## Background
A toy brand sells a construction system to families. It wants a kit for a hand-cranked ball launcher that a child from eight years builds, fires and rebuilds. A contract maker will produce 60,000 kits a year for the middle of the toy shelf, so cost matters but should not make the toy dull.

## Goals
- Carry a ball at least 3 m when aimed upward, with the muzzle level with the landing spot.
- Hold four balls ready. At an easy 60 turns a minute, fire at least one shot every two seconds.
- Need no more than 5 N at the cranking hand.
- Keep the balls and moving parts in view, and show how speed is exchanged for force.
- Go together and come apart by hand, without tools.

## Constraints
- One hand holds it, the other cranks. There are no batteries. Fingers on the holding hand must be kept from the moving parts.
- Built size is at most 290 x 260 x 120 mm, and mass at most 450 g with four balls. No loose piece is longer than 260 mm.
- It stands on a table between rounds.
- Children will turn the crank the wrong way. It must survive 25 N at the hand.
- EN 71-1 applies. A hard ball may carry at most 0.08 J.
- It must fit the brand's system: holes on a 12.7 mm grid, 4.2 mm across, with recesses 5.0 mm across and 1.4 mm deep at both faces; pieces in layers of 6.35 mm; square steel shafts of 3.2 mm.
- It is used indoors.
- The maker is a plastics moulder. It can take side actions on six moulds at most, and has little labour for factory assembly.

**Design reasoning**

**Energy between two limits**

The ball must fly 3 m and may not carry more than 0.08 J, so I start with its mass. The grid suggests a frame of two uprights 25.4 mm apart inside. A 22 mm ball drops between them with 1.7 mm on each side. Solid ABS at that size weighs 5.9 g. At the full 0.08 J it leaves at √(2 × 0.08 / 0.0059) = 5.2 m/s and lands after v²/g = 2.8 m at best. That fails. A shell with a 2 mm wall weighs (4/3)π(11³ − 9³) mm³ × 1.05 g/cm³ = 2.6 g, so the ball becomes two moulded halves, welded by ultrasound.

Something must store about 0.1 J, since the striker keeps part of it. A rubber band is cheap, but a child can double it and pass the legal limit, and it ages. I take two steel springs, each captive in a strut that the factory snaps shut. Each gives 0.27 N/mm and is fitted 8 mm short, so together they start at 4.3 N. A further 13.1 mm of stroke brings them to about 11.5 N. The work is (4.3 + 11.5)/2 × 13.1 mm = 0.10 J. The struts push on a hammer that strikes the ball 41 mm above its pivot.

The ball rests on the edges of two short beams 12.7 mm apart, and the 10 mm wide hammer passes between them with 1.35 mm on each side. At 6.2 m/s the ball covers the 100 mm to the muzzle in 16 ms and sinks 1.3 mm, so it needs no barrel. Two flaring, translucent walls catch strays and leave it in view.

**From hand to hammer**

A cam lobe pushes the hammer's toe until it slips off. At the end of the stroke the struts put at most 11.5 N × 18.7 mm = 0.215 N m on the hammer, which is 9 N at the toe, 24 mm from the pivot. On a lobe reaching 31.7 mm that takes up to 0.285 N m. With such a lobe directly on a 30 mm crank the hand needs 9.5 N, over the limit. A snail cam that rises over a whole turn would need less force and few pieces, but it shows nothing of speed exchanged for force.

So I gear the crank down by four and put four lobes on the cam: still one shot a turn, at about 2.4 N before friction. A plain pair of 12 and 48 teeth would do this until the crank is turned backward. Then a lobe locks on the toe, and 25 N × 30 mm = 0.75 N m puts 118 N on one tooth of the 12.7 mm pinion. At 5.9 mm face width that is 118/(5.9 × 1.06 × 0.28) = 67 MPa, about the yield of acetal, which leaves no margin.

A planetary stage on each side of the cam shares the load among eight planets, about 15 N each. With 12 teeth on the sun and 36 in the fixed ring, the ratio is 1 + 36/12 = 4. At 24 diametral pitch the planets circle exactly 12.7 mm from the axis, one pitch of the system. The teeth have a pressure angle of 25 degrees, because 12 teeth would be undercut at 20. Suns, rings and cam are acetal; the planets are PA6, so unlike plastics run together.

The wrong-way load also sizes the frame. I estimate 283 N on the hammer's pivot and 134 N on its stop. With an upright on one side only, the pivot's 4.95 mm root would see 283 × 12.7 / 11.9 = 302 MPa. With two uprights and a hub that fills the gap, the pin is sheared instead. Each end then bears 142/(4.95 × 1.0) = 29 MPa under its flange, about two thirds of the yield of ABS. The 3.2 mm steel shaft sees roughly 110 MPa in torsion. I estimate 35 to 38 MPa in the square bores, which is why the crank has a bore 18.8 mm long and each sun a hub. An outrigger plate carries the crank's hub close to the knob.

An empty shot has to stop the hammer too. A rubber block with a 5.5 mm pad does this. Two studs on its tail keep the pad facing the hammer.

**Feeding, holding and standing**

The hopper is open at the top. Its front is a clear PET sheet, 0.4 mm thick, with a tongue that holds the lowest ball and bends aside at each shot. Its back is two sloping rods. The next ball drops while the hammer is back.

The grip is raked by 21 degrees and closes a triangle with base and frame. Two beams form its core, with crowned covers outside, 27.7 mm over all. A beam hangs behind the hammer as a finger guard, and a fixed deck covers the hammer's swing.

**Pins that come out again**

Screws would need tools, so the frame is pinned. A pin's end is split into two acetal arms, 1.1 mm thick and 4.3 mm long, each with a bead that gives by 0.3 mm. The strain is 1.5 × 1.1 × 0.3 / 4.3² = 2.7%. I expect about 12 N to push in and 22 N to pull out. Where polycarbonate or acetal is held to ABS by two pins, one hole is a short slot, because the pitches scatter differently.

At 60,000 kits a year, injection moulding suits nearly everything. Beams are ABS, four of their shapes in clear, with a 1.4 mm web in the middle, cored from both faces, so two-plate moulds are enough. Only the strut body, strut rod, rod connector and sheet pin need side actions. The shafts are cut from drawn C45 and chamfered, the springs are coiled, and the clear sheet is die-cut. There are no cables or batteries.

The child pins the right frame first, then stacks base and grip. The right ring, shaft and carrier with its planets follow, then seat, stop, hammer, struts and left ring. Deck and guard go in before the left frame closes the sides, its pegs pressed home one after another. Hopper front, outrigger, crank and knob come last. Service is the same in reverse.

**Check against the brief**

The model that follows still lacks the covers named here, which must be in it before release, as must flat recess floors unless the buyer confirms the cone.

- Range of 3 m: to be tested. At 6.2 m/s, v²/g = 3.9 m; I estimate 3.4 m with air drag.
- Ball energy of 0.08 J: to be tested. My upper estimate is 0.075 J, a thin margin. Springs 7% too strong use it up, so I order them with their work held within 5% and checked by lot, at some cost. With springs of nominal strength the test may then show at most 0.08 / 1.05 = 0.076 J, or they must be weakened.
- Rest of EN 71-1: not shown. Small balls, improvised projectiles and edges have to be checked, and the warnings written.
- Four balls ready: met. Even in single file the fourth ends 213 mm above the table, below the hopper's edge at 228 mm.
- Rate: the gearing gives one shot a second at 60 turns a minute. Feeding is to be tested, since balls can lie side by side near the top and bridge.
- 5 N at the hand: about 2.4 N before friction, to be tested.
- 25 N the wrong way: to be tested. The pivot's holes are the weak spot; if they give, a pawl must be added. With the 30 mm arm they bear 29 MPa; with 38.1 mm it would be 36 MPa.
- Parts in view, and speed exchanged for force: partly met. The clear hopper front and translucent chute show the balls, and the planets show beside the uprights. The rings cover the lobes from the side, so these show only from the front and rear, between the rings. Opaque uprights would hide most of the suns and of the resting hammer. So they and the beams beside the hammer are moulded in clear ABS, which costs more and must pass the 25 N test too. A sample must show whether the hammer can be made out through up to three ribbed layers. The right sun stays hidden behind outrigger and crank. Whether the lobes show enough is a question to the buyer.
- Assembly by hand: to be tested with children. A cap pin through three layers may need 22 + 2 × 12 = 46 N to pull, by a rim 1 mm high. If that is too much, its shank must grip less or its cap grow.
- Fingers: missed at the front and sides. For the holding hand, the guard stands between grip and hammer; to be tested with a finger probe. Front and sides stay open to view. A finger can be pinched there by lobes or gears, so clear covers must close the openings around them; they add pieces. What they are pinned to, how they pass the lobes, the hammer's toe and the struts, and how they close the gap below the rings has to be worked out.
- Size: met without the covers, 258 x 231 x 103 mm of 290 x 260 x 120 mm; they must stay within that.
- Mass: about 370 g estimated without the covers, to be weighed with them.
- Longest piece: met, 228 mm of 260 mm.
- Standing: met on a level table. A longer arm saves hand force, but at 38.1 mm the knob would dip 2.75 mm below the feet. With 30 mm its lowest point is 44.35 − 30 − 9 = 5.35 mm above the table. On a slope of more than about 7 degrees it rocks back onto its heel.
- System fit: missed in the recesses. They are 5.0 mm across only to a depth of 1.0 mm, then a cone narrows them to 4.2 mm at 1.4 mm, so a system pin with a square shoulder may stand proud. Their floors must be made flat and my pins refitted, unless the buyer confirms the cone. Grid, holes, layers and shafts match. Slots, running holes, the hammer's strut eye and the knob's post, 30 mm from the crank's axis, depart from the system on purpose.
- Indoor use: damp swells PA6 by about 0.7%, or 0.17 mm on the hammer's 24.8 mm hub, which has 0.6 mm of room: met there.
- Side actions: met, four moulds of six. Factory assembly: met, only balls and struts.
- Cost: not costed; moulds and pieces must be priced before release. The 47 moulded shapes are the main burden, and the covers add to them.

design.py (build123d, millimetres) builds the pieces and their assembly, and ends with product, the parts list, where each made piece names the folder of its shop programs. Its other words: bodies: what moves as one, the first standing still; joins: how the copies of a body hold; joints: a tree, each at 0 in the pose drawn; holds_by: the pair that keeps a setting, or hand, or load; lifted: off the floor for this move; flexible: thin and springy; stops: copies that meet at the end of a range; loops: pins that close a linkage; couples: gears, screws, belts and cables; followers: pushed along until they touch; springs: their two ends; order: each copy with the way it comes from, and how far; show: about six seconds of the product at work; comes_out: pulls right out; beside: lies by the product; planet: wheels on a carrier; limbs: a latch, tab or flap that bends as part of its piece; yearly: how many are made in a year; spec: the ratings, loads, sizes and flows of such a product; tools: tool points with their payload. Part 1 of 2:

FILE: design.py
"""A hand-cranked ball launcher, snapped together from moulded pieces."""
import math

from build123d import *


# The system's faces (VEX IQ): grid, beam, pin hole and square shaft
PITCH = 12.7
LAYER = PITCH / 2
EDGE = 6.25  # from a hole to the edge of its beam
HOLE = 4.2
RECESS, RECESS_DEPTH = 5.0, 1.4  # takes a pin's flange or bead; its floor is a cone of 45 degrees that leads the pin in
SHAFT, SHAFT_CORNER = 3.2, 0.65  # 1/8 inch cold-drawn key steel
SHAFT_END = 2.6  # across the turned chamfer's end, so that it finds a collar's bore
SQUARE_BORE, SQUARE_BORE_CORNER, SQUARE_SEAT = 3.25, 0.4, 11.5
LEAD_IN = 0.4  # of bores and studs
PLAY = 0.25  # beside whatever turns
DRAFT = 1
GATE_ROOM = 0.7  # over a gate's vestige, where another piece turns past it

# Beams
BOSS, RIM, RIB, WEB = 7.2, 1.2, 1.2, 1.4  # web
NOTCH = 0.8
LEAST_POCKET = 1.5  # mm2

# Pins and standoffs. As in any building system, the moulds are tuned to hold pegs and holes within 0.02.
SHANK, FLANGE = 4.15, 4.95  # 0.05 of room in hole and recess for the scatter of the pitch; the sprung bead takes up the play
SWELL = 4.24  # a long peg's hollow shank grips each inner layer with about 12 N of friction
BEAD, BEAD_CREST, BEAD_GRIP = 0.3, 0.1, 0.06  # its back of 45 degrees presses on the hole's cone and draws the stack tight
PEG_TIP, PEG_SUNK = 3.3, 0.15  # a nose of 26 degrees all round: on with about 12 N, off with about 22 N
SLIT, SLIT_WIDE, SLIT_ROOT = 1.0, 2.0, 1.0  # a keyhole: arms 1.1 thick and 4.3 long, strained by 3%
ARM_END = (SLIT + PEG_TIP) / 4 + BEAD / 2  # from the peg's axis to the middle of an arm's end
IDLER_PLAY = 0.1  # all round a peg on which a planet or a strut turns
CAP, CAP_HEIGHT = 7.0, 1.0
SHEET_CAP, SHEET_CAP_HEIGHT, DIMPLE = 8.2, 1.2, 4.4
STANDOFF, STANDOFF_POCKET = 6.35, 3.0
AXLE_POCKET = 1.4  # in the hammer's pivot and stop
PIVOT_FLARE = 0.5  # the pivot's post widens to the right with the draft of the hammer's bore
SPACER = 8.0
COLLAR, COLLAR_FLATS, RUBBER_GRIP = 10.2, 9.5, 0.3

# Connectors
BACK_WALL, CONNECTOR_POCKET = 2.0, 3.0
CONNECTOR_FLOAT = 0.15  # of a connector's second pin in its slot, each way: acetal shrinks unlike ABS
ROD_END, ROD_EYE, WINDOW, WINDOW_WIDTH, SOCKET_SLOT = 6.35, 7.6, 3.0, 4.3, 3.0

# Planetary gear: 24 diametral pitch, ring fixed, sun driven, the cam carries the planets
MODULE, PRESSURE_ANGLE, BACKLASH = 25.4 / 24, 25, 0.2
SUN_TEETH, PLANET_TEETH, RING_TEETH, CRANK_TEETH = 12, 12, 36, 24
PLANETS = 4  # on each side of the cam
RATIO = 1 + RING_TEETH / SUN_TEETH
ORBIT = MODULE * (SUN_TEETH + PLANET_TEETH) / 2
GEAR_WIDTH = 5.9
SUN_HUB, CAM_HUB = 3.2, 11.2  # a sun's hub reaches so far into a well in the cam's
WELL_RELIEF = 6.4  # in the well's floor, over the sun's gate; the hub's rim stops outside it
RING, RING_RIM, RING_HUB, RING_WEB, RING_HOLES = 65.5, 2.8, 45.0, 2.4, 6
RING_PINS = 2 * PITCH  # radius
RING_FLOAT = 0.25  # of the upper pin in its slot behind the mast, each way

# Cam: a lobe has a flat front, a small tip and a sloping back
LOBES, LOBE_FRONT, LOBE_ROOT, LOBE_TIP, LOBE_TIP_RADIUS = 4, 6.35, 18.0, 28.5, 3.0
LOBE_BACK_ANGLE = 42
CORE_WIDTH = 2 * (LAYER - PLAY)  # cam and eyes
CORE_RIM, CORE_WEB = 1.6, 2.0
CAM_BLEND = CORE_RIM / 2  # at the foot of the cam's walls

# Hammer, from its pivot
TOE, TOE_RADIUS = 24.0, 1.2
HEAD_TOP, HEAD_FOOT, HEAD_LENGTH = 42.0, 37.0, 11.0  # passes 1.9 under the deck
HAMMER_WIDTH, HAMMER_BEVEL = 10.0, 0.4  # 1.35 clear of seat beams and rod connectors
HUB, HUB_FLOAT, HUB_PLAY = 11.0, 0.3, 0.2  # the float at each end leaves the nylon room to swell between the masts
HUB_RELIEF = 1.5  # depth of a counterbore over the pivot pin's gate
CUSHION, CUSHION_PAD, CUSHION_WIDTH, CUSHION_TAIL = 9.6, 5.5, 10.5, 5.6  # rubber of 60 Shore A
EYE_SETBACK = 1.0  # the struts' eyes lie behind their grid point, so that they clear the masts while the cushion gives
HAMMER_SWING = 42

# Crank
CRANK_RADIUS = 30.0  # keeps the knob 5 clear of the table
CRANK_WIDTH = LAYER - PLAY
CRANK_WELL = 19.0
CRANK_HUB, CRANK_HUB_LENGTH, CRANK_BEARING = 8.6, PITCH, 8.8  # the hub runs through the outrigger
POST, POST_RIB = 7.0, 2.4
KNOB, KNOB_LENGTH, KNOB_MOUTH, KNOB_WALL, KNOB_FLUTES, FLUTE = 18.0, 19.0, 11.0, 1.6, 12, 1.2

# Strut, from its lower eye
STRUT, STRUT_EYE, STRUT_MOUTH, STRUT_FLOOR = 12.4, 12.0, 58.0, 6.0
STRUT_BORE = 9.8  # at the mouth
STRUT_SLOT, SLOT_FOOT, SLOT_HEAD = 3.0, 16.0, 47.0
ROD, ROD_TIP, ROD_BORE, ROD_FOOT = 9.4, 8.6, 6.0, 32.0
LUG, LUG_LENGTH, LUG_REACH, ROD_SLIT, ROD_SLIT_DEPTH = 2.8, 7.5, 5.3, 3.0, 19.0
SPRING, SPRING_WIRE, SPRING_COILS, SPRING_FREE = 8.0, 0.6, 12, 34.0  # 0.27 N/mm
SPRING_FITTED = ROD_FOOT - STRUT_FLOOR

# Chute, grip, hopper and balls
CHUTE_HOLES = 8
CHUTE_RADIUS, CHUTE_WALL, CHUTE_HEIGHT, CHUTE_FLARE = 29.0, 1.6, 31.0, 10.3  # from the row of holes and the inner face
CHUTE_GUSSET = 13.0  # the ribs run into the wall below this height
CHUTE_BLEND = 0.5  # at the foot of ribs and bosses
CHUTE_FLOAT, COVER_FLOAT = 0.35, 0.25  # of the second pin in its slot, each way: the pitch scatters so much over their length
BAND, BAND_INSET, BAND_DEPTH = 5.0, 10.5, 0.3  # a sunk strip along the wall's top
COVER_HOLES, COVER_LENGTH, COVER_CROWN, COVER_WALL, COVER_CORNER, COVER_BLEND = 5, 75.0, 7.5, 1.6, 5.0, 1.5
SHEET = 0.4
TONGUE, TONGUE_ROOT, TONGUE_TIP = 19.8, 46.0, 19.0  # reaches 1.6 below the seated ball's top, and lets the next one by with 0.5 to spare
BALL, BALL_WALL, BALL_LIP, BALL_LIP_PLAY = 22.0, 2.0, 1.2, 0.1
DIRECTOR, DIRECTOR_BASE, WELD_LAYER = 0.4, 0.5, 0.1  # the ridge that ultrasound melts, and the layer that it leaves
BALL_X = -7.5
LOOSE_BALLS = [(-156, 75), (-152, 46), (-128, 54)]

# Places on the grid, as (column, row): columns run rearward from the mast's front holes, rows upward
AXLE = (0, 3)
PIVOT = (1, 7)  # of the hammer
STOP = (0, 9)
STRUT_TOP, STRUT_BASE = (2 + EYE_SETBACK / PITCH, 8), (4, 2)
GRIP_TOP, BASE_FRONT = (8, 10), (3.5, 0.5)
BASE_PITCHES, HEEL_PITCHES, GRIP_PITCHES = 5, 3, 9
ARM_PIVOT, ROD_PIVOT, ARM_PITCHES = (1, 17), (1, 11), 2
BAR_COLUMN, CHUTE_ROW = 4, 8
CRANK_ANGLE, CAM_ANGLE = 232, 9.25  # at these the teeth of suns, planets and rings are in step

STRUT_LENGTH = PITCH * math.dist(STRUT_TOP, STRUT_BASE)
STRUT_ANGLE = math.degrees(math.atan2(STRUT_TOP[1] - STRUT_BASE[1], STRUT_TOP[0] - STRUT_BASE[0]))
GRIP_SPAN, BASE_SPAN = math.hypot(HEEL_PITCHES, GRIP_PITCHES), math.dist(GRIP_TOP, BASE_FRONT)  # base, grip and frame close a triangle
BASE_ANGLE = math.degrees(math.atan2(GRIP_TOP[1] - BASE_FRONT[1], GRIP_TOP[0] - BASE_FRONT[0]) - math.acos((BASE_PITCHES**2 + BASE_SPAN**2 - GRIP_SPAN**2) / (2 * BASE_PITCHES * BASE_SPAN)))
ARM_DROOP = math.degrees(math.asin(ARM_PITCHES / 2 / (ARM_PIVOT[1] - ROD_PIVOT[1])))
BALL_Z = 2 * EDGE + STOP[1] * PITCH + math.sqrt((BALL / 2) ** 2 - LAYER**2)
HEAD_FACE = BALL_X + BALL / 2 - PIVOT[0] * PITCH


def polar(radius, angle, centre=(0, 0)):
    return (centre[0] + radius * math.cos(math.radians(angle)), centre[1] + radius * math.sin(math.radians(angle)))


def strips(lines, width, rounded=False):
    """A strip along each line."""
    with BuildSketch() as sketch:
        faces = []
        for a, b in lines:
            shape = SlotCenterToCenter if rounded else Rectangle
            strip = shape(math.dist(a, b), width, mode=Mode.PRIVATE)
            faces.append(Pos((a[0] + b[0]) / 2, (a[1] + b[1]) / 2) * Rot(Z=math.degrees(math.atan2(b[1] - a[1], b[0] - a[0]))) * strip)
        add(faces)
    return sketch.sketch


def notched(outline, notches):
    """An outline with a V at each (x, y, direction of the edge)."""
    with BuildSketch() as sketch:
        add(outline)
        if notches:
            with Locations([Location((x, y), angle) for x, y, angle in notches]):
                RegularPolygon(NOTCH, 4, mode=Mode.SUBTRACT)
    return sketch.sketch


def pockets(outline, holes, ribs, notches=(), rim=RIM, hubs=()):
    """What is cored out of a face, between its rim, bosses and ribs. Hubs are larger bosses, as (centre, diameter)."""
    with BuildSketch() as sketch:
        add(outline)
        offset(amount=-rim)
        with Locations(holes):
            Circle(BOSS / 2, mode=Mode.SUBTRACT)
        for centre, diameter in hubs:
            with Locations(centre):
                Circle(diameter / 2, mode=Mode.SUBTRACT)
        if notches:
            with Locations([Location((x, y), angle) for x, y, angle in notches]):
                RegularPolygon(NOTCH + 1.3 * rim, 4, mode=Mode.SUBTRACT)
        if ribs:
            add(strips(ribs, RIB), mode=Mode.SUBTRACT)
    return Sketch([face for face in sketch.faces() if face.area > LEAST_POCKET])


def drafted(outline, half, draft=DRAFT):
    """A plate about z = 0 whose walls lean in from that parting plane."""
    with BuildPart() as plate:
        extrude(outline, half, taper=draft)
        mirror(about=Plane.XY)
    return plate.part


def cores(sketch, face, depth, draft=DRAFT, both=True):
    """The steel that sinks a sketch into the face at z = face, and into the one opposite. That one has the least draft, and keeps the piece on the ejector side."""
    steel = []
    for side, angle in ((1, draft), (-1, DRAFT / 2))[:1 + both]:
        mouth = Plane((0, 0, side * face), z_dir=(0, 0, -side))
        for pocket in sketch.faces():
            stub = Solid.extrude(Pos(Z=side * face) * pocket, mouth.z_dir * depth)
            steel.append(stub.draft([wall for wall in stub.faces() if abs(wall.normal_at().Z) < 0.5], mouth, angle))
    return steel


def eased(sketch, blend):
    """Pockets whose corners are rounded a little more than the blend at their floor."""
    radius = blend + 0.1
    return Sketch([offset(offset(pocket, -radius, mode=Mode.PRIVATE), radius, mode=Mode.PRIVATE).face() for pocket in sketch.faces()])


def blended(core, radius):
    """A core that is sunk from above, with its end rounded so that the pocket's walls run into the floor."""
    end = [edge for face in core.faces() if face.normal_at().Z < -0.5 for edge in face.edges()]
    walls = [edge for face in core.faces() if abs(face.normal_at().Z) < 0.5 for edge in face.edges()]
    return core.fillet(radius, [edge for edge in end if edge in walls])


def pin_hole(reach=LAYER, draft=DRAFT, play=0):
    """The system's hole through the layer about z = 0: a land, and to each side a cone and a recess that runs out. With play it turns on a plain peg."""
    land = LAYER / 2 - RECESS_DEPTH
    floor = land + (RECESS - HOLE) / 2
    upper = [(HOLE / 2 + play, land), (RECESS / 2 + play, floor), (RECESS / 2 + play + (reach - floor) * math.tan(math.radians(draft)), reach), (0, reach)]
    with BuildPart() as hole:
        with BuildSketch(Plane.XZ):
            Polygon(*[(r, -z) for r, z in reversed(upper)], *upper, align=None)
        revolve(axis=Axis.Z)
    return hole.part


def drawn_out(solid, travel):
    """A solid of revolution about z, made oblong along x by so much each way."""
    with BuildPart() as oblong:
        extrude(section(solid, Plane.YZ, mode=Mode.PRIVATE), travel, both=True)
        for side in (-1, 1):
            with Locations((side * travel, 0)):
                add(split(solid, Plane.YZ, Keep.TOP if side > 0 else Keep.BOTTOM, mode=Mode.PRIVATE))
    return oblong.part


def led_in(diameter, length):
    """A round bore about z = 0, with a lead-in at each end."""
    upper = [(diameter / 2, length / 2 - LEAD_IN), (diameter / 2 + LEAD_IN, length / 2), (0, length / 2)]
    with BuildPart() as bore:
        with BuildSketch(Plane.XZ):
            Polygon(*[(r, -z) for r, z in reversed(upper)], *upper, align=None)
        revolve(axis=Axis.Z)
    return bore.part


def ribbed(outline, holes, ribs, notches, hubs=()):
    """A beam about z = 0: a web in the middle, cored from both faces."""
    with BuildPart() as beam:
        add(drafted(notched(outline, notches), LAYER / 2))
        add(cores(pockets(outline, holes, ribs, notches, hubs=hubs), LAYER / 2, (LAYER - WEB) / 2), mode=Mode.SUBTRACT)
        with Locations(holes):
            add(pin_hole(), mode=Mode.SUBTRACT)
    return beam.part


def row_pattern(count):
    """Holes, ribs and notches of a row of holes along x."""
    holes = [(i * PITCH, 0) for i in range(count)]
    notches = [((i + 0.5) * PITCH, side * EDGE, 0) for i in range(count - 1) for side in (-1, 1)]
    ribs = [(holes[0], holes[-1])] + [((x + way * LAYER, 0), (x, math.copysign(LAYER, y))) for x, y, _ in notches for way in (-1, 1)]
    return holes, ribs, notches


def narrow_beam(count):
    """One hole wide; an even count has one more hole in the middle."""
    holes, ribs, notches = row_pattern(count)
    outline = strips([(holes[0], holes[-1])], 2 * EDGE, rounded=True)
    if count % 2 == 0:
        holes.append(((count - 1) * LAYER, 0))
    return ribbed(outline, holes, ribs, notches)


def wide_beam(count, hubs=()):
    """Two holes wide, with a middle row."""
    end = (count - 1) * PITCH
    rows = [(i * PITCH, y) for i in range(count) for y in (0, PITCH)]
    middles = [((i + 0.5) * PITCH, LAYER) for i in range(count - 1)]
    notches = [(x, y, 0) for x, _ in middles for y in (-EDGE, PITCH + EDGE)] + [(-EDGE, LAYER, 0), (end + EDGE, LAYER, 0)]
    ribs = [((0, y), (end, y)) for y in (0, PITCH)] + [((i * PITCH, 0), (i * PITCH, PITCH)) for i in range(count)]
    ribs += [((x, y), (x + way * LAYER, y + up * LAYER)) for x, y in rows for way in (-1, 1) for up in (-1, 1)
             if 0 < x + way * LAYER < end or 0 < y + up * LAYER < PITCH]
    with BuildSketch() as outline:
        with Locations((end / 2, LAYER)):
            RectangleRounded(end + 2 * EDGE, PITCH + 2 * EDGE, EDGE)
    return ribbed(outline.sketch, rows + middles, ribs, notches, hubs)


def make_beam_1x2():
    return narrow_beam(2)


def make_beam_1x3():
    return narrow_beam(3)


def make_beam_1x4():
    return narrow_beam(4)


def make_beam_1x5():
    return narrow_beam(5)


def make_beam_1x6():
    return narrow_beam(6)


def make_beam_1x10():
    return narrow_beam(10)


def make_beam_2x3():
    """The outrigger: one hole is the bearing of the crank's hub."""
    bearing = (PITCH, PITCH)
    with BuildPart() as beam:
        add(wide_beam(3, [(bearing, CRANK_BEARING + 2 * CORE_RIM)]))
        with Locations(bearing):
            add(led_in(CRANK_BEARING, LAYER), mode=Mode.SUBTRACT)
    return beam.part


def make_beam_2x5():
    return wide_beam(5)


def make_beam_2x7():
    return wide_beam(7)


def make_beam_2x9():
    return wide_beam(9)


def make_beam_2x10():
    return wide_beam(10)


def make_beam_2x18():
    return wide_beam(18)


def make_angle_beam():
    holes, ribs, notches = row_pattern(3)
    knee, middle, end = holes[-1], (2.5 * PITCH, LAYER), (3 * PITCH, PITCH)
    outline = strips([(holes[0], knee), (knee, end)], 2 * EDGE, rounded=True)
    ribs += [(knee, end), (polar(EDGE, 135, middle), polar(EDGE, -45, middle))]
    notches += [(*polar(EDGE, -45, (2.25 * PITCH, LAYER / 2)), 45)]
    return ribbed(outline, holes + [middle, end], ribs, notches)


def peg(layers, flange=True, play=0):
    """A peg along +z through so many layers; with play it is an idler. In the last layer it is split along y into two arms, whose bead pulls out again by hand."""
    last, tip = (layers - 1) * LAYER, layers * LAYER - PEG_SUNK
    arms, step = HOLE / 2 - play, (RECESS - HOLE) / 2
    shank = arms if play else SHANK / 2
    crest = layers * LAYER - RECESS_DEPTH + BEAD + (play or -BEAD_GRIP)
    foot = [(FLANGE / 2 - play, 0), (FLANGE / 2 - play, RECESS_DEPTH - step), (shank, RECESS_DEPTH - step + FLANGE / 2 - play - shank)] if flange else [(shank, 0)]
    swells = [(r, layer * LAYER + z) for layer in range(layers - 1) for r, z in ((SWELL / 2, LAYER / 2), (shank, LAYER - SLIT_ROOT), (shank, LAYER + SLIT_ROOT))]
    neck = (arms, last + LAYER / 2) if layers > 1 else (shank, crest - BEAD / 2)  # a long peg bends toward its hole and fills it; a short one is stiff and needs the room
    with BuildPart() as part:
        with BuildSketch(Plane.XZ):
            Polygon((0, 0), *foot, *swells, neck, (arms, crest), (0, crest), align=None)
        revolve(axis=Axis.Z)
        # Each arm has its bead about an axis of its own, so that the closed peg is round and passes the hole.
        with BuildPart(mode=Mode.PRIVATE) as bead:
            with BuildSketch(Plane.XZ):
                Polygon((0, crest - 2 * BEAD), (arms - 2 * BEAD, crest - 2 * BEAD), (arms, crest), (arms, crest + BEAD_CREST), (PEG_TIP / 2 - play, tip), (0, tip), align=None)
            revolve(axis=Axis.Z)
        with Locations([(side * (BEAD + play), 0) for side in (-1, 1)]):
            add(bead.part)
        with BuildSketch(Plane.XZ) as slit:
            keyhole = [(SLIT_WIDE / 2 - play, last + SLIT_ROOT), (SLIT_WIDE / 2 - play, crest - 1), (SLIT / 2, crest + BEAD_CREST / 2), (SLIT / 2, tip + 1)]
            Polygon(*keyhole, *[(-x, z) for x, z in reversed(keyhole)], align=None)
            fillet(slit.vertices().group_by(Axis.Y)[0], 0.6)
            for layer in range(layers - 1):  # springy within each layer, solid where two meet
                with Locations((0, (layer + 0.5) * LAYER)):
                    SlotOverall(LAYER - 2 * SLIT_ROOT, SLIT_WIDE, rotation=90)
        extrude(amount=FLANGE, both=True, mode=Mode.SUBTRACT)
    return part.part


def pin(up, down, play=0):
    """With play, the lower peg is an idler."""
    with BuildPart() as part:
        add(peg(up))
        add(peg(down, play=play), rotation=(0, 180, 0))
    return part.part


def cap_pin(layers):
    with BuildPart() as part:
        Cylinder(CAP / 2, CAP_HEIGHT, align=(Align.CENTER, Align.CENTER, Align.MAX))
        fillet(part.edges().sort_by(Axis.Z)[0], 0.3)
        add(peg(layers))
    return part.part


def make_pin_1x1():
    return pin(1, 1)


def make_planet_pin():
    return pin(1, 1, IDLER_PLAY)


def make_pin_1x2():
    return pin(2, 1)


def make_pin_1x3():
    return pin(3, 1)


def make_pin_2x2():
    return pin(2, 2)


def make_cap_pin_0x2():
    return cap_pin(2)


def make_cap_pin_0x3():
    return cap_pin(3)


def make_sheet_pin():
    with BuildPart() as part:
        with Locations((0, 0, -SHEET)):
            Cylinder(SHEET_CAP / 2, SHEET_CAP_HEIGHT, align=(Align.CENTER, Align.CENTER, Align.MAX))
        fillet(part.edges().sort_by(Axis.Z)[0], 0.5)
        with Locations((0, 0, -SHEET - SHEET_CAP_HEIGHT)):
            Cone(DIMPLE / 2, DIMPLE / 2 - 0.5, 0.5, align=(Align.CENTER, Align.CENTER, Align.MIN), mode=Mode.SUBTRACT)
        Cylinder(HOLE / 2, SHEET, align=(Align.CENTER, Align.CENTER, Align.MAX))
        add(peg(1, flange=False))
    return part.part


def standoff(layers, peg_layers=1, pocket=STANDOFF_POCKET, flange=True, flare=0):
    """A round post about z = 0, cored like a ladder, with a peg at each end. A peg's flange fills the recess and takes the side load."""
    length = layers * LAYER
    with BuildPart() as part:
        with BuildSketch(Plane.XZ):
            Polygon((0, -length / 2), ((STANDOFF + flare) / 2, -length / 2), (STANDOFF / 2, length / 2), (0, length / 2), align=None)
        revolve(axis=Axis.Z)
        for side in (-1, 1):
            with BuildSketch(Plane.XZ.offset(side * WEB / 2)):
                with GridLocations(0, (length - RIM) / layers, 1, layers):
                    RectangleRounded(pocket, (length - RIM) / layers - RIM, 0.4)
            extrude(amount=side * STANDOFF, mode=Mode.SUBTRACT)
        with Locations(Pos(Z=length / 2), Pos(Z=-length / 2) * Rot(Y=180)):
            add(peg(peg_layers, flange))
    return part.part


def make_standoff_half():
    return standoff(1)


def make_standoff_1x():
    return standoff(2)


def make_standoff_2x():
    return standoff(4)


def make_standoff_4x():
    return standoff(8, flange=False)  # for the sockets of the rod connectors


def make_cross_pin():
    return standoff(2, peg_layers=3)


def make_pivot_pin():
    return standoff(4, pocket=AXLE_POCKET, flare=PIVOT_FLARE)


def make_stop_pin():
    return standoff(2, peg_layers=3, pocket=AXLE_POCKET)


def make_cushion():
    """A rubber block on the stop pin, with its thick pad toward the hammer. Studs on its tail lie in the seat beams' front holes and keep it facing that way."""
    with BuildPart() as block:
        with BuildSketch() as outline:
            Circle(CUSHION / 2)
            Rectangle(STANDOFF / 2 + CUSHION_PAD, CUSHION, align=(Align.MIN, Align.CENTER))
            fillet(outline.vertices().group_by(Axis.X)[-1], 1)
            with Locations((-PITCH / 2, 0)):
                SlotCenterToCenter(PITCH, CUSHION_TAIL)
        extrude(amount=CUSHION_WIDTH / 2, both=True)
        with Locations((-PITCH, 0)):
            Cylinder(SHANK / 2, PITCH + LAYER)
        chamfer(block.edges().group_by(Axis.Z)[0] + block.edges().group_by(Axis.Z)[-1], LEAD_IN)
        add(led_in(STANDOFF - RUBBER_GRIP, CUSHION_WIDTH), mode=Mode.SUBTRACT)
    return block.part


def make_spacer():
    with BuildSketch() as outline:
        Circle(SPACER / 2)
    with BuildPart() as part:
        add(drafted(outline.sketch, LAYER / 2))
        add(pin_hole(), mode=Mode.SUBTRACT)
    return part.part


def connector(drop):
    """A flange with three holes, square to a wall with two pegs. The pegs point to -y; the flange lies drop below their axes.
    Of the two holes that take pins, one locates and the other is a short slot."""
    half, holes = LAYER + EDGE, [(-LAYER, PITCH), (LAYER, PITCH), (0, LAYER)]
    with BuildSketch() as outline:
        Rectangle(2 * half, PITCH + EDGE, align=(Align.CENTER, Align.MIN))
        fillet(outline.vertices().group_by(Axis.Y)[-1], EDGE)
    with BuildPart() as part:
        add(cores(notched(outline.sketch, [(0, PITCH + EDGE, 0)]), -drop, LAYER, DRAFT / 2, both=False))
        add(cores(pockets(outline.sketch, holes, [], rim=BACK_WALL), -drop, CONNECTOR_POCKET, both=False), mode=Mode.SUBTRACT)
        with BuildSketch():
            Rectangle(2 * half, BACK_WALL, align=(Align.CENTER, Align.MIN))
        extrude(amount=EDGE, taper=DRAFT / 2)
        if drop:
            with BuildSketch(Plane.YZ):
                Polygon((0, 0), (0, -drop), (BACK_WALL + 0.1, -drop), (BACK_WALL, 0), align=None)
            extrude(amount=half, both=True)
        with Locations([(x, y, -drop - LAYER / 2) for x, y in holes[1:]]):
            add(pin_hole(), mode=Mode.SUBTRACT)
        with Locations((*holes[0], -drop - LAYER / 2)):
            add(drawn_out(pin_hole(), CONNECTOR_FLOAT), mode=Mode.SUBTRACT)
        with Locations([(side * LAYER, 0.1, 0) for side in (-1, 1)]):
            Cylinder(FLANGE / 2, 0.2, rotation=(90, 0, 0))
        with Locations([(side * LAYER, 0, 0) for side in (-1, 1)]):
            add(peg(1), rotation=(90, 0, 0))
    return part.part


def make_corner_connector():
    return connector(0)


def make_drop_connector():
    return connector(LAYER)


def rod_windows():
    """The blades that open a rod connector's two windows, from both faces."""
    with BuildSketch() as windows:
        with GridLocations(2 * (LAYER + RECESS_DEPTH) - WINDOW, 0, 2, 1):
            Rectangle(WINDOW, WINDOW_WIDTH)
    return cores(windows.sketch, LAYER / 2, LAYER / 2, DRAFT / 2)


def rod_socket(side):
    """The steel of one socket, with its lead-in, from the window outward."""
    start, mouth = LAYER + RECESS_DEPTH - WINDOW / 2, PITCH - 0.3
    with BuildPart() as socket:
        with BuildSketch():
            Polygon(*[(side * x, r) for x, r in ((start, 0), (start, HOLE / 2), (mouth, HOLE / 2), (PITCH, HOLE / 2 + 0.3), (PITCH, 0))], align=None)
        revolve(axis=Axis.X)
    return socket.part


def make_rod_connector():
    """An eye with a socket for a peg at each end; the bead opens in a window. The sockets are slotted toward opposite faces."""
    with BuildSketch() as outline:
        RectangleRounded(2 * PITCH, ROD_END, 0.8)
        Circle(ROD_EYE / 2)
    with BuildPart() as part:
        add(drafted(outline.sketch, LAYER / 2))
        add(pin_hole(), mode=Mode.SUBTRACT)
        add(rod_windows(), mode=Mode.SUBTRACT)
        for side in (-1, 1):
            add(rod_socket(side), mode=Mode.SUBTRACT)
            with Locations((side * PITCH, 0, side * LAYER / 2)):
                Box(2 * LAYER, SOCKET_SLOT, LAYER, mode=Mode.SUBTRACT)
    return part.part


def chute_centre():
    """Centre of the chute wall's curve, as (y, z) of that piece."""
    return (CHUTE_HEIGHT - 1, CHUTE_FLARE - CHUTE_RADIUS)


def make_chute_wall():
    """A row of holes under a flaring wall, into which its ribs run out. The inner face lies at z = 0. The last hole locates, the first is a short slot."""
    holes, ribs, notches = row_pattern(CHUTE_HOLES)
    length, centre = holes[-1][0] + 2 * EDGE, holes[-1][0] / 2
    lower = [notch for notch in notches if notch[1] < 0]
    ribs += [((x, LAYER), (x, 2 * CHUTE_GUSSET)) for x, _, _ in lower]
    with BuildSketch() as outline:
        with Locations((centre, -EDGE)):
            Rectangle(length, EDGE + CHUTE_GUSSET + RIM, align=(Align.CENTER, Align.MIN))
        fillet(outline.vertices().group_by(Axis.Y)[0], EDGE - 1)
    with BuildPart() as flare:
        with Locations((centre, *chute_centre())):
            Cylinder(CHUTE_RADIUS + CHUTE_WALL, length + 2, rotation=(0, 90, 0))
        with BuildSketch() as plan:
            with Locations((-EDGE, EDGE)):
                Rectangle(length, CHUTE_HEIGHT - EDGE, align=Align.MIN)
            fillet(plan.vertices().group_by(Axis.Y)[-1], 2)
        extrude(amount=PITCH + 1, taper=DRAFT, mode=Mode.INTERSECT)
    with BuildPart() as band:
        with Locations((centre, CHUTE_HEIGHT - BAND, LAYER)):
            Box(length - 2 * BAND_INSET, 2 * BAND, PITCH, align=(Align.CENTER, Align.MIN, Align.MIN))
        with Locations((centre, *chute_centre())):
            Cylinder(CHUTE_RADIUS + CHUTE_WALL - BAND_DEPTH, length, rotation=(0, 90, 0), mode=Mode.SUBTRACT)
    with BuildPart() as floor:  # of the pockets: flat behind the holes, then up the wall's curve
        with BuildSketch(Plane.YZ.offset(centre)) as profile:
            with Locations((0, CHUTE_WALL + 0.2)):
                Rectangle(2 * CHUTE_HEIGHT, 2 * CHUTE_RADIUS, align=(Align.CENTER, Align.MAX))
            with Locations(chute_centre()):
                Circle(CHUTE_RADIUS + CHUTE_WALL)
            fillet(profile.vertices().sort_by_distance((EDGE, CHUTE_WALL, 0))[0], CHUTE_WALL)
        extrude(amount=length, both=True)
    steel = cores(eased(pockets(outline.sketch, holes, ribs, lower), CHUTE_BLEND), LAYER, LAYER, DRAFT / 2, both=False)
    steel = [blended((core - floor.part).solid(), CHUTE_BLEND) for core in steel]
    with BuildPart() as wall:
        extrude(notched(outline.sketch, lower), LAYER, taper=DRAFT)
        add(flare.part)
        add(steel, mode=Mode.SUBTRACT)
        with Locations((centre, *chute_centre())):
            Cylinder(CHUTE_RADIUS, length + 2, rotation=(0, 90, 0), mode=Mode.SUBTRACT)
        add(band.part, mode=Mode.SUBTRACT)
        with Locations([(x, y, LAYER / 2) for x, y in holes[1:]]):
            add(pin_hole(), mode=Mode.SUBTRACT)
        with Locations((*holes[0], LAYER / 2)):
            add(drawn_out(pin_hole(), CHUTE_FLOAT), mode=Mode.SUBTRACT)
    return wall.part


def cover_body(inset):
    half = LAYER + EDGE
    radius = (half**2 + (COVER_CROWN - 2) ** 2) / (2 * (COVER_CROWN - 2))
    with BuildPart() as body:
        with BuildSketch():
            RectangleRounded(COVER_LENGTH - 2 * inset, 2 * (half - inset), COVER_CORNER - inset)
        extrude(amount=COVER_CROWN + 1, taper=2 * DRAFT)
        with Locations((0, 0, COVER_CROWN - radius)):
            Cylinder(radius - inset, 2 * COVER_LENGTH, rotation=(0, 90, 0), mode=Mode.INTERSECT)
        if inset < COVER_BLEND:
            fillet(body.faces().sort_by(Axis.Z)[-1].edges(), COVER_BLEND - inset)
    return body.part


def make_grip_cover():
    """A crowned shell with a row of sunk holes, braced inside by slanting ribs. The top hole locates, the lowest is a short slot."""
    holes = [((i - COVER_HOLES // 2) * PITCH, 0) for i in range(COVER_HOLES)]
    ribs = [((x, 0), (x + way * LAYER * 0.9, side * (LAYER + EDGE))) for x, _ in holes for way in (-1, 1) for side in (-1, 1)]
    with BuildPart() as inside:
        with Locations(holes):
            Cone(BOSS / 2 + 0.1, BOSS / 2 + 0.8, COVER_CROWN, align=(Align.CENTER, Align.CENTER, Align.MIN))
        for rib in ribs:
            add(cores(strips([rib], RIB), COVER_CROWN, COVER_CROWN, DRAFT / 2, both=False))
    with BuildSketch() as notches:
        with GridLocations(COVER_LENGTH, 0, 2, 1):
            RegularPolygon(NOTCH, 4)
    with BuildPart() as hole:
        add(pin_hole())
        with Locations((0, 0, LAYER / 2)):
            Cone(RECESS / 2, RECESS / 2 + 0.8, COVER_CROWN - LAYER + 0.5, align=(Align.CENTER, Align.CENTER, Align.MIN))
    with BuildPart() as cover:
        add(cover_body(0))
        add(cover_body(COVER_WALL) - inside.part, mode=Mode.SUBTRACT)
        add(cores(notches.sketch, COVER_CROWN, COVER_CROWN, DRAFT, both=False), mode=Mode.SUBTRACT)
        with Locations([(x, y, LAYER / 2) for x, y in holes[:-1]]):
            add(hole.part, mode=Mode.SUBTRACT)
        with Locations((*holes[-1], LAYER / 2)):
            add(drawn_out(hole.part, COVER_FLOAT), mode=Mode.SUBTRACT)
    return cover.part


def plate_holes():
    return [(side * x * PITCH, y * PITCH) for side in (-1, 1) for x, y in ((1.5, 0), (2.5, 4))]


def plate_corners():
    """The hopper plate's outline, as (x, y, corner radius)."""
    half, top = 2.5 * PITCH + LAYER, 4 * PITCH + LAYER
    right = [(TONGUE_TIP / 2, -LAYER - TONGUE, 3), (TONGUE_ROOT / 2, -LAYER, 3), (half, -LAYER, LAYER), (half, top, LAYER)]
    return right + [(-x, y, r) for x, y, r in reversed(right)]


def make_hopper_plate():
    """Clear sheet; its tongue keeps the lowest ball on the seat and bends aside at each shot."""
    with BuildPart() as plate:
        with BuildSketch() as outline:
            Polygon(*[(x, y) for x, y, _ in plate_corners()], align=None)
            for x, y, radius in plate_corners():
                fillet(outline.vertices().sort_by_distance((x, y, 0))[0], radius)
            with Locations(plate_holes()):
                Circle(HOLE / 2, mode=Mode.SUBTRACT)
        extrude(amount=SHEET)
    return plate.part


def toothed(teeth, above=1.0, below=1.25, thinner=BACKLASH / 2):
    """An involute wheel with a tooth on +x, reaching so many modules above and below its pitch circle."""
    pitch = MODULE * teeth / 2
    base, tip, root = pitch * math.cos(math.radians(PRESSURE_ANGLE)), pitch + above * MODULE, pitch - below * MODULE
    involute = lambda r: math.degrees(math.tan(math.acos(base / r)) - math.acos(base / r))
    half = lambda r: 90 / teeth - math.degrees(thinner / 2 / pitch) + involute(pitch) - involute(max(r, base))
    foot = max(root, base)
    radii = [foot + (tip - foot) * k / 4 for k in range(5)]
    with BuildSketch() as wheel:
        with BuildLine() as tooth:
            for side in (-1, 1):
                Spline([polar(r, side * half(r)) for r in radii])
                if root < foot:
                    Line(polar(root, side * half(foot)), polar(foot, side * half(foot)))
            ThreePointArc(polar(tip, -half(tip)), (tip, 0), polar(tip, half(tip)))
            ThreePointArc(polar(root, half(foot)), polar(root, 180 / teeth), polar(root, 360 / teeth - half(foot)))
        make_face([edge.rotate(Axis.Z, k * 360 / teeth) for k in range(teeth) for edge in tooth.edges()])
    return wheel.sketch


def pinion(teeth):
    with BuildPart() as gear:
        extrude(toothed(teeth), GEAR_WIDTH / 2, both=True)
        for side in (-1, 1):
            with BuildSketch(Plane.XY.offset(side * GEAR_WIDTH / 2)):
                Circle(BOSS / 2 + 0.8)
                Circle(BOSS / 2, mode=Mode.SUBTRACT)
            extrude(amount=-side * 0.5, mode=Mode.SUBTRACT)
    return gear.part


def make_planet():
    with BuildPart() as gear:
        add(pinion(PLANET_TEETH))
        add(pin_hole(), mode=Mode.SUBTRACT)
    return gear.part


def square_bore(length, side=SQUARE_BORE, corner=SQUARE_BORE_CORNER):
    """For the system's square shaft, with a lead-in at each end. Beyond a seat of SQUARE_SEAT it is drafted."""
    mouth = length / 2 - LEAD_IN
    seat = min(mouth, SQUARE_SEAT / 2)
    upper = sorted({(seat, 0), (mouth, 2 * (mouth - seat) * math.tan(math.radians(0.6 * DRAFT))), (length / 2, 2 * LEAD_IN)})
    with BuildPart() as bore:
        for z, wider in [(-z, wider) for z, wider in reversed(upper)] + upper:
            with BuildSketch(Plane.XY.offset(z)):
                RectangleRounded(side + wider, side + wider, corner + wider / 2)
        loft(ruled=True)
    return bore.part


def make_sun():
    """Its hub lengthens the square bore toward the cam."""
    with BuildPart() as gear:
        add(pinion(SUN_TEETH))
        with Locations((0, 0, GEAR_WIDTH / 2)):
            Cone(BOSS / 2, BOSS / 2 - 0.1, SUN_HUB, align=(Align.CENTER, Align.CENTER, Align.MIN))
        with Locations((0, 0, SUN_HUB / 2)):
            add(square_bore(GEAR_WIDTH + SUN_HUB), mode=Mode.SUBTRACT)
    return gear.part


def make_ring_gear():
    """The lower pin locates it; the upper one stands in a short slot."""
    holes = [polar(RING_PINS, 90 + k * 360 / RING_HOLES) for k in range(RING_HOLES)]
    with BuildPart() as ring:
        with BuildSketch(Plane.XZ) as section:
            face, web, rim, hub = LAYER / 2, RING_WEB / 2, RING / 2 - RING_RIM, RING_HUB / 2
            upper = [(RING / 2 - 0.3, face), (rim, face), (rim - 0.8, web), (hub + 0.3, web), (hub, face), (0, face)]
            Polygon((RING / 2, 0), *upper, *[(r, -z) for r, z in reversed(upper)], align=None)
            fillet([v for v in section.vertices() if abs(v.X - upper[0][0]) < 0.01], 1.2)
        revolve(axis=Axis.Z)
        with BuildSketch(mode=Mode.PRIVATE) as bosses:
            with Locations(holes):
                Circle(BOSS / 2 + 0.2)
        add(drafted(bosses.sketch, LAYER / 2))
        extrude(toothed(RING_TEETH, above=1.25, below=0.85, thinner=-BACKLASH / 2), LAYER, both=True, mode=Mode.SUBTRACT)
        with Locations(holes[1:]):
            add(pin_hole(), mode=Mode.SUBTRACT)
        with Locations(Location(holes[0], 90)):
            add(drawn_out(pin_hole(), RING_FLOAT), mode=Mode.SUBTRACT)
    return ring.part


def cam_outline():
    tip = (LOBE_TIP, LOBE_FRONT - LOBE_TIP_RADIUS)
    back = polar(LOBE_TIP_RADIUS, -LOBE_BACK_ANGLE, tip)
    with BuildSketch() as outline:
        with BuildLine() as lobe:
            Line((LOBE_ROOT, LOBE_FRONT), (LOBE_TIP, LOBE_FRONT))
            ThreePointArc((LOBE_TIP, LOBE_FRONT), polar(LOBE_TIP_RADIUS, 0, tip), back)
            TangentArc(back, (LOBE_FRONT, -LOBE_ROOT), tangent=polar(1, -90 - LOBE_BACK_ANGLE))
        make_face([edge.rotate(Axis.Z, k * 360 / LOBES) for k in range(LOBES) for edge in lobe.edges()])
        fillet([v for v in outline.vertices() if math.hypot(v.X, v.Y) < LOBE_ROOT + 2], 1.5)
    return outline.sketch


def cored(outline, width, holes, ribs, hubs=(), blend=0):
    """Cam or hammer: cored from both faces down to a web."""
    hollows, depth = pockets(outline, holes, ribs, rim=CORE_RIM, hubs=hubs), (width - CORE_WEB) / 2
    if blend:
        upper = [blended(core, blend) for core in cores(eased(hollows, blend), width / 2, depth, DRAFT / 2, both=False)]
        steel = upper + [core.mirror(Plane.XY) for core in upper]
    else:
        steel = cores(hollows, width / 2, depth, DRAFT / 2)
    with BuildPart() as part:
        add(drafted(outline, width / 2, DRAFT / 2))
        add(steel, mode=Mode.SUBTRACT)
    return part.part


def make_cam():
    """The planet carrier. Its holes take their pins from the left and the right in turn."""
    holes = [polar(ORBIT, k * 180 / PLANETS) for k in range(2 * PLANETS)]
    relief = SUN_HUB - 2 * PLAY + GATE_ROOM
    with BuildPart() as cam:
        add(cored(cam_outline(), CORE_WIDTH, holes, [((0, 0), polar(LOBE_TIP, k * 360 / LOBES)) for k in range(LOBES)], [((0, 0), CAM_HUB)], CAM_BLEND))
        add(led_in(HOLE, CORE_WIDTH - 2 * relief), mode=Mode.SUBTRACT)
        with Locations(Pos(Z=CORE_WIDTH / 2), Rot(X=180) * Pos(Z=CORE_WIDTH / 2)):
            Cone(BOSS / 2 + PLAY, BOSS / 2 + PLAY + 0.1, SUN_HUB - PLAY, align=(Align.CENTER, Align.CENTER, Align.MAX), mode=Mode.SUBTRACT)
            Cone(WELL_RELIEF / 2, WELL_RELIEF / 2 + 0.1, relief, align=(Align.CENTER, Align.CENTER, Align.MAX), mode=Mode.SUBTRACT)
        with Locations([Pos(x, y, (-1) ** k * LAYER / 2) for k, (x, y) in enumerate(holes)]):
            add(pin_hole(reach=PITCH, draft=0.75 * DRAFT), mode=Mode.SUBTRACT)
    return cam.part


def make_hammer():
    """Toe below the pivot, the struts' shaft behind it, a pad for the stop and the head above. Its front edges are bevelled to enter the seat."""
    eye = ((STRUT_TOP[0] - PIVOT[0]) * PITCH, (STRUT_TOP[1] - PIVOT[1]) * PITCH)
    pad = ((STOP[0] - PIVOT[0]) * PITCH + STANDOFF / 2 + CUSHION_PAD, (STOP[1] - PIVOT[1]) * PITCH)
    with BuildSketch() as outline:
        with BuildLine():
            toe, heel = CenterArc((0, -TOE), TOE_RADIUS, 192, 156), CenterArc(eye, EDGE, -40, 85)
            Polyline(toe @ 1, (EDGE, -2), heel @ 0)
            Polyline(heel @ 1, (EDGE + 1, pad[1] + 3), (HEAD_FACE + HEAD_LENGTH + 1, HEAD_TOP), (HEAD_FACE, HEAD_TOP), (HEAD_FACE, HEAD_FOOT),
                     (pad[0], pad[1] + CUSHION / 2 + 1), (pad[0], pad[1] - CUSHION / 2 - 1), (-EDGE, 0), toe @ 0)
        make_face()
        fillet(outline.vertices().group_by(Axis.Y)[-1].sort_by(Axis.X)[-1], 4)
    ribs = [((0, 0), eye), (eye, (-PITCH, eye[1])), (pad, (PITCH, pad[1])), ((HEAD_FACE, HEAD_FOOT - 2), (EDGE, HEAD_FOOT - 2))]
    reach, bore, upward = PITCH - HUB_FLOAT, (STANDOFF + HUB_PLAY) / 2, (Align.CENTER, Align.CENTER, Align.MIN)
    with BuildPart() as hammer:
        add(cored(outline.sketch, HAMMER_WIDTH, [(0, 0), eye], ribs))
        cheeks = hammer.faces().filter_by(Plane.XY).group_by(Axis.Z)
        chamfer([edge for cheek in cheeks[0] + cheeks[-1] for edge in cheek.outer_wire().edges() if edge.center().X < pad[0] + 0.5 and 0 < edge.center().Y < HEAD_TOP - 1], HAMMER_BEVEL)
        with Locations(Rot(X=0), Rot(X=180)):
            Cone((HUB + PIVOT_FLARE / 2) / 2, HUB / 2, reach, align=upward)  # from mast to mast, so that the pivot pin is sheared, not bent
        with Locations(eye):
            Cylinder(BOSS / 2 - 0.1, CORE_WIDTH)  # keeps the struts apart
        Cone(bore + PIVOT_FLARE / 2, bore, 2 * PITCH, mode=Mode.SUBTRACT)  # one taper, like the post's: it bears along its whole length
        with BuildSketch(Plane.XZ):  # the counterbore's floor is the bore's lead-in
            wide, floor = (STANDOFF + PIVOT_FLARE) / 2 + GATE_ROOM, HUB_RELIEF - reach
            Polygon((0, -reach), (wide + 0.05, -reach), (wide, floor), (bore, floor + wide - bore), (0, floor + wide - bore), align=None)
        revolve(axis=Axis.Z, mode=Mode.SUBTRACT)
        with Locations(eye):
            add(square_bore(CORE_WIDTH), mode=Mode.SUBTRACT)
    return hammer.part


def shaft_section(smaller=0):
    with BuildSketch() as section:
        RectangleRounded(SHAFT - smaller, SHAFT - smaller, SHAFT_CORNER)
    return section.sketch


def post():
    """The knob's axle: four ribs, and a square end for its collar."""
    with BuildPart() as part:
        for turn in (45, 135):
            with BuildSketch():
                Rectangle(POST + 1, POST_RIB, rotation=turn)
            extrude(amount=PITCH, taper=DRAFT / 2)
        Cone(POST / 2, POST / 2 - 0.12, PITCH, align=(Align.CENTER, Align.CENTER, Align.MIN), mode=Mode.INTERSECT)
        loft([shaft_section(-0.3), Pos(Z=PITCH + LAYER) * shaft_section(0.05)], ruled=True)
    return part.part


def make_crank():
    """Toothed wheel, arm, the knob's post and a long hub in one."""
    end, shift = (CRANK_RADIUS, 0), CRANK_RADIUS - PITCH
    _, ribs, notches = row_pattern(2)  # one bay of a beam, moved out to the post
    ribs = [((0, 0), end)] + [((a[0] + shift, a[1]), (b[0] + shift, b[1])) for a, b in ribs[1:]]
    notches = [(x + shift, y, turn) for x, y, turn in notches]
    arm, face = strips([((0, 0), end)], 2 * EDGE, rounded=True), CRANK_WIDTH / 2
    with BuildSketch() as hollows:
        add(pockets(arm, [end], ribs, notches))
        Circle(CRANK_WELL / 2 + 2, mode=Mode.SUBTRACT)
        Circle(CRANK_WELL / 2)
        Circle(CRANK_HUB / 2, mode=Mode.SUBTRACT)
    with BuildPart() as crank:
        extrude(toothed(CRANK_TEETH), face, both=True)
        add(drafted(notched(arm, notches), face))
        add(cores(hollows.sketch, face, face - CORE_WEB / 2), mode=Mode.SUBTRACT)
        with Locations((0, 0, -face)):
            Cone(CRANK_HUB / 2 - 0.15, CRANK_HUB / 2, CRANK_HUB_LENGTH, align=(Align.CENTER, Align.CENTER, Align.MAX))
        chamfer(crank.edges().group_by(Axis.Z)[0], LEAD_IN)
        with Locations((0, 0, -CRANK_HUB_LENGTH / 2)):
            add(square_bore(CRANK_WIDTH + CRANK_HUB_LENGTH), mode=Mode.SUBTRACT)
        with Locations((CRANK_RADIUS, 0, face)):
            add(post())
        with Locations((CRANK_RADIUS, 0, -face)):
            Cone(RECESS / 2, HOLE / 2, CRANK_WIDTH - CORE_WEB, align=(Align.CENTER, Align.CENTER, Align.MIN), mode=Mode.SUBTRACT)
    return crank.part


def flute(start, end, sunk):
    """A groove in the knob that widens and deepens toward its open end."""
    with BuildPart() as groove:
        for z, depth, width in ((start, 0.4, FLUTE), (end, sunk, FLUTE + 0.3)):
            with BuildSketch(Plane.XY.offset(z)):
                with Locations((KNOB / 2 + 1 - depth, 0)):
                    Rectangle(2, width)
        loft(ruled=True)
    return groove.part


def make_knob():
    """A barrel with two staggered rings of flutes; a collar in its mouth keeps it on the post."""
    floor, bore, middle = PITCH - 2 * PLAY, POST / 2 + 0.1, KNOB_LENGTH / 2
    with BuildPart() as knob:
        with BuildSketch(Plane.XZ) as section:
            Polygon((bore, 0), (bore + KNOB_WALL - 0.1, 0), (bore + KNOB_WALL, floor - 2), (KNOB / 2 - KNOB_WALL - 0.4, floor - 2), (KNOB / 2 - KNOB_WALL - 0.3, 0), (KNOB / 2 - 0.2, 0), (KNOB / 2, middle),
                    (KNOB / 2 - 0.6, KNOB_LENGTH), (KNOB_MOUTH / 2, KNOB_LENGTH), (KNOB_MOUTH / 2 - 0.1, floor), (bore - 0.1, floor), align=None)
            fillet(section.vertices().group_by(Axis.Y)[-1].sort_by(Axis.X)[-1], 1.2)
        revolve(axis=Axis.Z)
        for end, turn, sunk in ((0, 180 / KNOB_FLUTES, 0.6), (KNOB_LENGTH, 0, 1.0)):
            with PolarLocations(0, KNOB_FLUTES, turn):
                add(flute(middle, end, sunk), mode=Mode.SUBTRACT)
    return knob.part


def shaft(pitches):
    with BuildPart() as part:
        extrude(shaft_section(), pitches * PITCH / 2, both=True)
        with BuildSketch(Plane.XZ):
            upper = [(SHAFT_END / 2 + 1, pitches * PITCH / 2 - 1), (SHAFT_END / 2, pitches * PITCH / 2), (0, pitches * PITCH / 2)]
            Polygon(*[(r, -z) for r, z in reversed(upper)], *upper, align=None)
        revolve(axis=Axis.Z, mode=Mode.INTERSECT)
    return part.part


def make_shaft_4x():
    return shaft(4)


def make_shaft_6x():
    return shaft(6)


def make_collar():
    with BuildPart() as collar:
        Cylinder(COLLAR / 2, LAYER)
        chamfer(collar.edges().filter_by(GeomType.CIRCLE), 0.6)
        Box(COLLAR_FLATS, COLLAR_FLATS, 2 * LAYER, mode=Mode.INTERSECT)
        for side in (-1, 1):
            with BuildSketch(Plane.XY.offset(side * LAYER / 2)):
                Circle(COLLAR / 2 - 2.2)
            extrude(amount=-side * 0.6, mode=Mode.SUBTRACT)
        add(square_bore(LAYER - 2 * 0.6, SHAFT - RUBBER_GRIP, SHAFT_CORNER), mode=Mode.SUBTRACT)
    return collar.part


def strut_eye():
    with BuildSketch() as outline:
        Circle(STRUT_EYE / 2)
    return drafted(outline.sketch, CORE_WIDTH / 2)


def strut_eye_rings():
    """A ring is cored from each face of an eye."""
    with BuildSketch() as ring:
        Circle(STRUT_EYE / 2 - RIM)
        Circle(BOSS / 2, mode=Mode.SUBTRACT)
    return cores(ring.sketch, CORE_WIDTH / 2, CONNECTOR_POCKET - 0.2)


def taper_along_x(start, end, start_diameter, end_diameter):
    with BuildPart() as cone:
        with Locations(Plane.YZ.offset(start)):
            Cone(start_diameter / 2, end_diameter / 2, end - start, align=(Align.CENTER, Align.CENTER, Align.MIN))
    return cone.part


def strut_bore(past=0):
    slope = 2 * math.tan(math.radians(DRAFT / 2))
    return taper_along_x(STRUT_FLOOR, STRUT_MOUTH + past, STRUT_BORE - slope * (STRUT_MOUTH - STRUT_FLOOR), STRUT_BORE + slope * past)


def make_strut_body():
    """Eye at the origin, tube along +x, with a slot in each side for the rod's lugs."""
    with BuildPart() as body:
        with BuildSketch() as section:
            Polygon((3, 0), (STRUT_MOUTH, 0), (STRUT_MOUTH, STRUT / 2), (STRUT_FLOOR + 2, STRUT / 2), (3, STRUT / 2 - 1.4), align=None)
            fillet(section.vertices().group_by(Axis.X)[-1].sort_by(Axis.Y)[-1], 0.5)
        revolve(axis=Axis.X)
        add(strut_eye())
        add(strut_eye_rings(), mode=Mode.SUBTRACT)
        with Locations((0, 0, LAYER / 2)):  # a peg snaps in from the left; one from the right is a plain journal
            add(pin_hole(PITCH, 0.75 * DRAFT, IDLER_PLAY), mode=Mode.SUBTRACT)
        add(strut_bore(1), mode=Mode.SUBTRACT)
        with BuildSketch():
            with Locations(((SLOT_FOOT + SLOT_HEAD) / 2, 0)):
                RectangleRounded(SLOT_HEAD - SLOT_FOOT, STRUT_SLOT, 0.3)
        extrude(amount=STRUT, both=True, mode=Mode.SUBTRACT)
    return body.part


def rod_room(past=0):
    """The rod's bore and the slit that lets its lugs give."""
    tip, slope = ROD_FOOT - STRUT_LENGTH, math.tan(math.radians(DRAFT / 2))
    with BuildPart() as room:
        add(taper_along_x(tip - past, -STRUT_FLOOR, ROD_BORE + 2 * slope * past, ROD_BORE + 2 * slope * (tip + STRUT_FLOOR)))
        with BuildSketch(Plane.XZ):
            Polygon(*[(x, side * (ROD_SLIT / 2 - slope * (x - tip))) for side, x in ((1, tip - past), (-1, tip - past), (-1, tip + ROD_SLIT_DEPTH), (1, tip + ROD_SLIT_DEPTH))], align=None)
        extrude(amount=ROD, both=True)
    return room.part

def make_strut_rod():
    """Eye at the origin, hollow rod along -x."""
    tip = ROD_FOOT - STRUT_LENGTH
    with BuildPart() as rod:
        add(taper_along_x(tip, -3, ROD_TIP, ROD))
        add(strut_eye())
        with BuildSketch(Plane.XZ):
            upper = [(tip + LUG_LENGTH, LUG_REACH), (tip + 4, LUG_REACH), (tip + 0.5, ROD_TIP / 2 - 0.4)]
            Polygon(*upper, *[(x, -z) for x, z in reversed(upper)], align=None)
        extrude(amount=LUG / 2, both=True)
        add(strut_eye_rings(), mode=Mode.SUBTRACT)
        add(led_in(HOLE, CORE_WIDTH), mode=Mode.SUBTRACT)
        add(rod_room(1), mode=Mode.SUBTRACT)
    return rod.part


def make_spring():
    with BuildPart() as spring:
        with BuildSketch():
            Circle(SPRING / 2)
            Circle(SPRING / 2 - SPRING_WIRE, mode=Mode.SUBTRACT)
        extrude(amount=SPRING_FITTED)
    return spring.part


def ball_half(lip):
    """Half a shell below z = 0, with a step joint. The lip (1) carries the energy director, which melts into the floor of the step (-1); the flash runs inward, and the outer seam closes last."""
    inner, step = BALL / 2 - BALL_WALL, (BALL - BALL_WALL) / 2
    outer = step - BALL_LIP_PLAY
    with BuildPart() as half:
        with BuildSketch(Plane.XZ):
            Circle(BALL / 2)
            Circle(inner, mode=Mode.SUBTRACT)
            Rectangle(BALL, BALL, align=(Align.MIN, Align.MAX), mode=Mode.INTERSECT)
            if lip > 0:
                Polygon((inner, 0), (outer, 0), (outer, BALL_LIP - 0.3), (outer - 0.3, BALL_LIP), (inner + DIRECTOR_BASE, BALL_LIP), (inner + DIRECTOR_BASE / 2, BALL_LIP + DIRECTOR), (inner, BALL_LIP), align=None)
            else:
                Rectangle(step, BALL_LIP + WELD_LAYER, align=(Align.MIN, Align.MAX), mode=Mode.SUBTRACT)
        revolve(axis=Axis.Z)
    return half.part


def make_ball_cup():
    return ball_half(1)


def make_ball_cap():
    return ball_half(-1)


# The building steps. Each copy is named, placed, snapped to what is there and entered in the order of assembly.
# A peg snaps in the last layer that it passes, and grips those before by friction.
# A pin in a slot stands with its slit along the slot, so that its beads catch on the straight flanks.
# Where a pin carries the struts' or the hammer's load, its solid flange or shoulder lies in the joint that is sheared.
LEFT, RIGHT = -1, 1
SIDES = {LEFT: "left", RIGHT: "right"}
FRONT, REAR, ABOVE, BELOW = [-1, 0, 0], [1, 0, 0], [0, 0, 1], [0, 0, -1]
places, joins, order = {}, [], []


def point(spot, y=0):
    return [spot[0] * PITCH, y, EDGE + spot[1] * PITCH]


def face(side, layer):
    """The y of a layer's inner face. The masts are layer 0; -1 and -2 lie between them."""
    return side * (PITCH + layer * LAYER)


def middle(side, layer):
    return face(side, layer + 0.5)


def flat(spot, y, angle=0):
    """Lying in the frame's plane, with its holes along y."""
    return Pos(*point(spot, y)) * Rot(90, 0, 0) * Rot(0, 0, angle)


def along(origin, z, x):
    return Plane(origin, x_dir=x, z_dir=z).location


def across(spot, y, way=LEFT):
    """A pin, standoff or shaft with its +z toward that side."""
    return along(point(spot, y), (0, way, 0), (1, 0, 0))


def toward(side):
    return [0, side, 0]


def put(piece, place, way=None, snaps=(), steps=order, travel=120, grips=()):
    places.setdefault(piece, []).append(place)
    copy = f"{piece}-{len(places[piece])}"
    joins.extend([copy, other, "snap"] for other in snaps)
    joins.extend([copy, other, "press"] for other in grips)
    steps.append({"put": [copy], "from": way, "travel": travel} if way else {"put": [copy]})
    return copy


def put_group(name, steps, way, snaps=(), into=order, travel=120):
    joins.extend([a, b, "snap"] for a, b in snaps)
    into += [{"group": name, "steps": steps}, {"put": ["@" + name], "from": way, "travel": travel}]


def collar(place, way, shaft):
    return put("Collar", place, way, grips=[shaft])


def on_grip(row, column):
    """A spot on the grip core, in pitches down from its top hole and forward of it."""
    return polar(column, 180 + RAKE, polar(row, RAKE - 90, GRIP_TOP))


RAIL, SEAT_PIN, FOOT, BAR_FOOT = (0, 9), (1, 9), (1, 0), (BAR_COLUMN, 1)
HEEL = polar(BASE_PITCHES, BASE_ANGLE, BASE_FRONT)
RAKE = math.degrees(math.atan2(HEEL[0] - GRIP_TOP[0], GRIP_TOP[1] - HEEL[1]) + math.atan2(HEEL_PITCHES, GRIP_PITCHES))
KNEE = polar(ARM_PITCHES, -ARM_DROOP, ARM_PIVOT)
ROD_ANGLE = 90 - 2 * ARM_DROOP
MAST_TIES = [(0, 0), (0, 17)]
RING_SPOTS = [(AXLE[0], AXLE[1] + way * RING_PINS / PITCH) for way in (-1, 1)]
KNOB_SPOT = polar(CRANK_RADIUS / PITCH, CRANK_ANGLE, AXLE)
DECK_Z = point(GRIP_TOP)[2] + LAYER
HOPPER_FRONT, HOPPER_ROW, HOPPER_BRACKET_ROW = -PITCH, 13, 15
STRUT_AXIS = [math.cos(math.radians(STRUT_ANGLE)), 0, math.sin(math.radians(STRUT_ANGLE))]
mast, rail, foot, ring, seat, struts = {}, {}, {}, {}, {}, {}


def side_bars(side, packing, strut_pin):
    """Two long beams outside the rail, pinned to foot and packing, and capped at the top. They carry the strut's pin."""
    out = toward(side)
    pins = [put("Pin 1x2", across((BAR_COLUMN, row), face(side, 2), side), out, [beam]) for row, beam in ((1, foot[side]), (3, packing))] + [strut_pin]
    inner = put("Beam 1x10", flat(BAR_FOOT, middle(side, 2), 90), out, grips=pins)
    outer = put("Beam 1x10", flat(BAR_FOOT, middle(side, 3), 90), out, pins)
    for row in (9, 10):
        put("Cap pin 0x3", across((BAR_COLUMN, row), face(side, 4), -side), out, [rail[side]], grips=[outer, inner])


def rail_pins(side):
    return [put("Pin 1x1", across(spot, face(side, 1)), toward(side), [mast[side]]) for spot in ((0, 10), (0.5, 9.5))]


def chute_side(side):
    """A chute rail with its wall slides in from the front and is capped to the mast."""
    steps, ends = [], (-CHUTE_HOLES, -1)
    beam = put("Beam 1x10", flat((ends[0], CHUTE_ROW), middle(side, -1)), steps=steps)
    pins = [put("Pin 1x1", across((column, CHUTE_ROW), face(side, 0)) * Rot(Z=90), toward(side), [beam], steps) for column in ends]
    put("Chute wall", along(point((ends[side > 0], CHUTE_ROW), face(side, 0)), toward(side), (-side, 0, 0)), toward(side), pins, steps)
    put_group(f"{SIDES[side]} chute side", steps, FRONT)
    for column in (0, 1):
        put("Cap pin 0x2", across((column, CHUTE_ROW), face(side, 1), -side), toward(side), [beam], grips=[mast[side]])


def deck_connector(side, way, steps=order):
    return put("Corner connector", along(point((5.5, 10), face(side, 1)), BELOW, (side, 0, 0)), way, [rail[side]], steps)


def hopper_side(side):
    out, spots = toward(side), [(0.5, HOPPER_BRACKET_ROW + half) for half in (-0.5, 0.5)]
    pins = [put("Pin 1x1", across(spot, face(side, 1)), out, [mast[side]]) for spot in spots]
    bracket = put("Corner connector", along(point((-0.5, HOPPER_BRACKET_ROW), face(side, 2)), out, (0, 0, side)), out, pins)
    corner = (HOPPER_FRONT + LAYER / 2, side * 2 * PITCH - LAYER, point((0, HOPPER_ROW))[2])
    return put("Beam 2x5", along(corner, FRONT, ABOVE), FRONT, [bracket])


def hopper_rod(side):
    """One rod of the hopper's sloping back, with a connector on each end."""
    steps, (x, z) = [], polar(1, ROD_ANGLE)
    lower = put("Rod connector", flat(ROD_PIVOT, middle(side, -1), ROD_ANGLE), steps=steps)
    rod = put("Standoff 4x", flat(polar(3, ROD_ANGLE, ROD_PIVOT), middle(side, -1), ROD_ANGLE) * Rot(Y=90), [x, 0, z], [lower], steps)
    upper = put("Rod connector", flat(KNEE, middle(side, -1), ROD_ANGLE), [x, 0, z], [rod], steps)
    put_group(f"{SIDES[side]} hopper rod", steps, toward(LEFT))
    return lower, upper


def top_arm(side):
    """It fixes the head of a hopper rod to the mast."""
    put("Spacer", flat(KNEE, middle(side, 0)), toward(side), grips=[knee_pin])
    arm = put("Beam 1x3", flat(ARM_PIVOT, middle(side, 1), -ARM_DROOP), toward(side), [knee_pin])
    put("Lime cap pin", across(ARM_PIVOT, face(side, 2), -side) * Rot(Z=90), toward(side), grips=[arm, mast[side]])
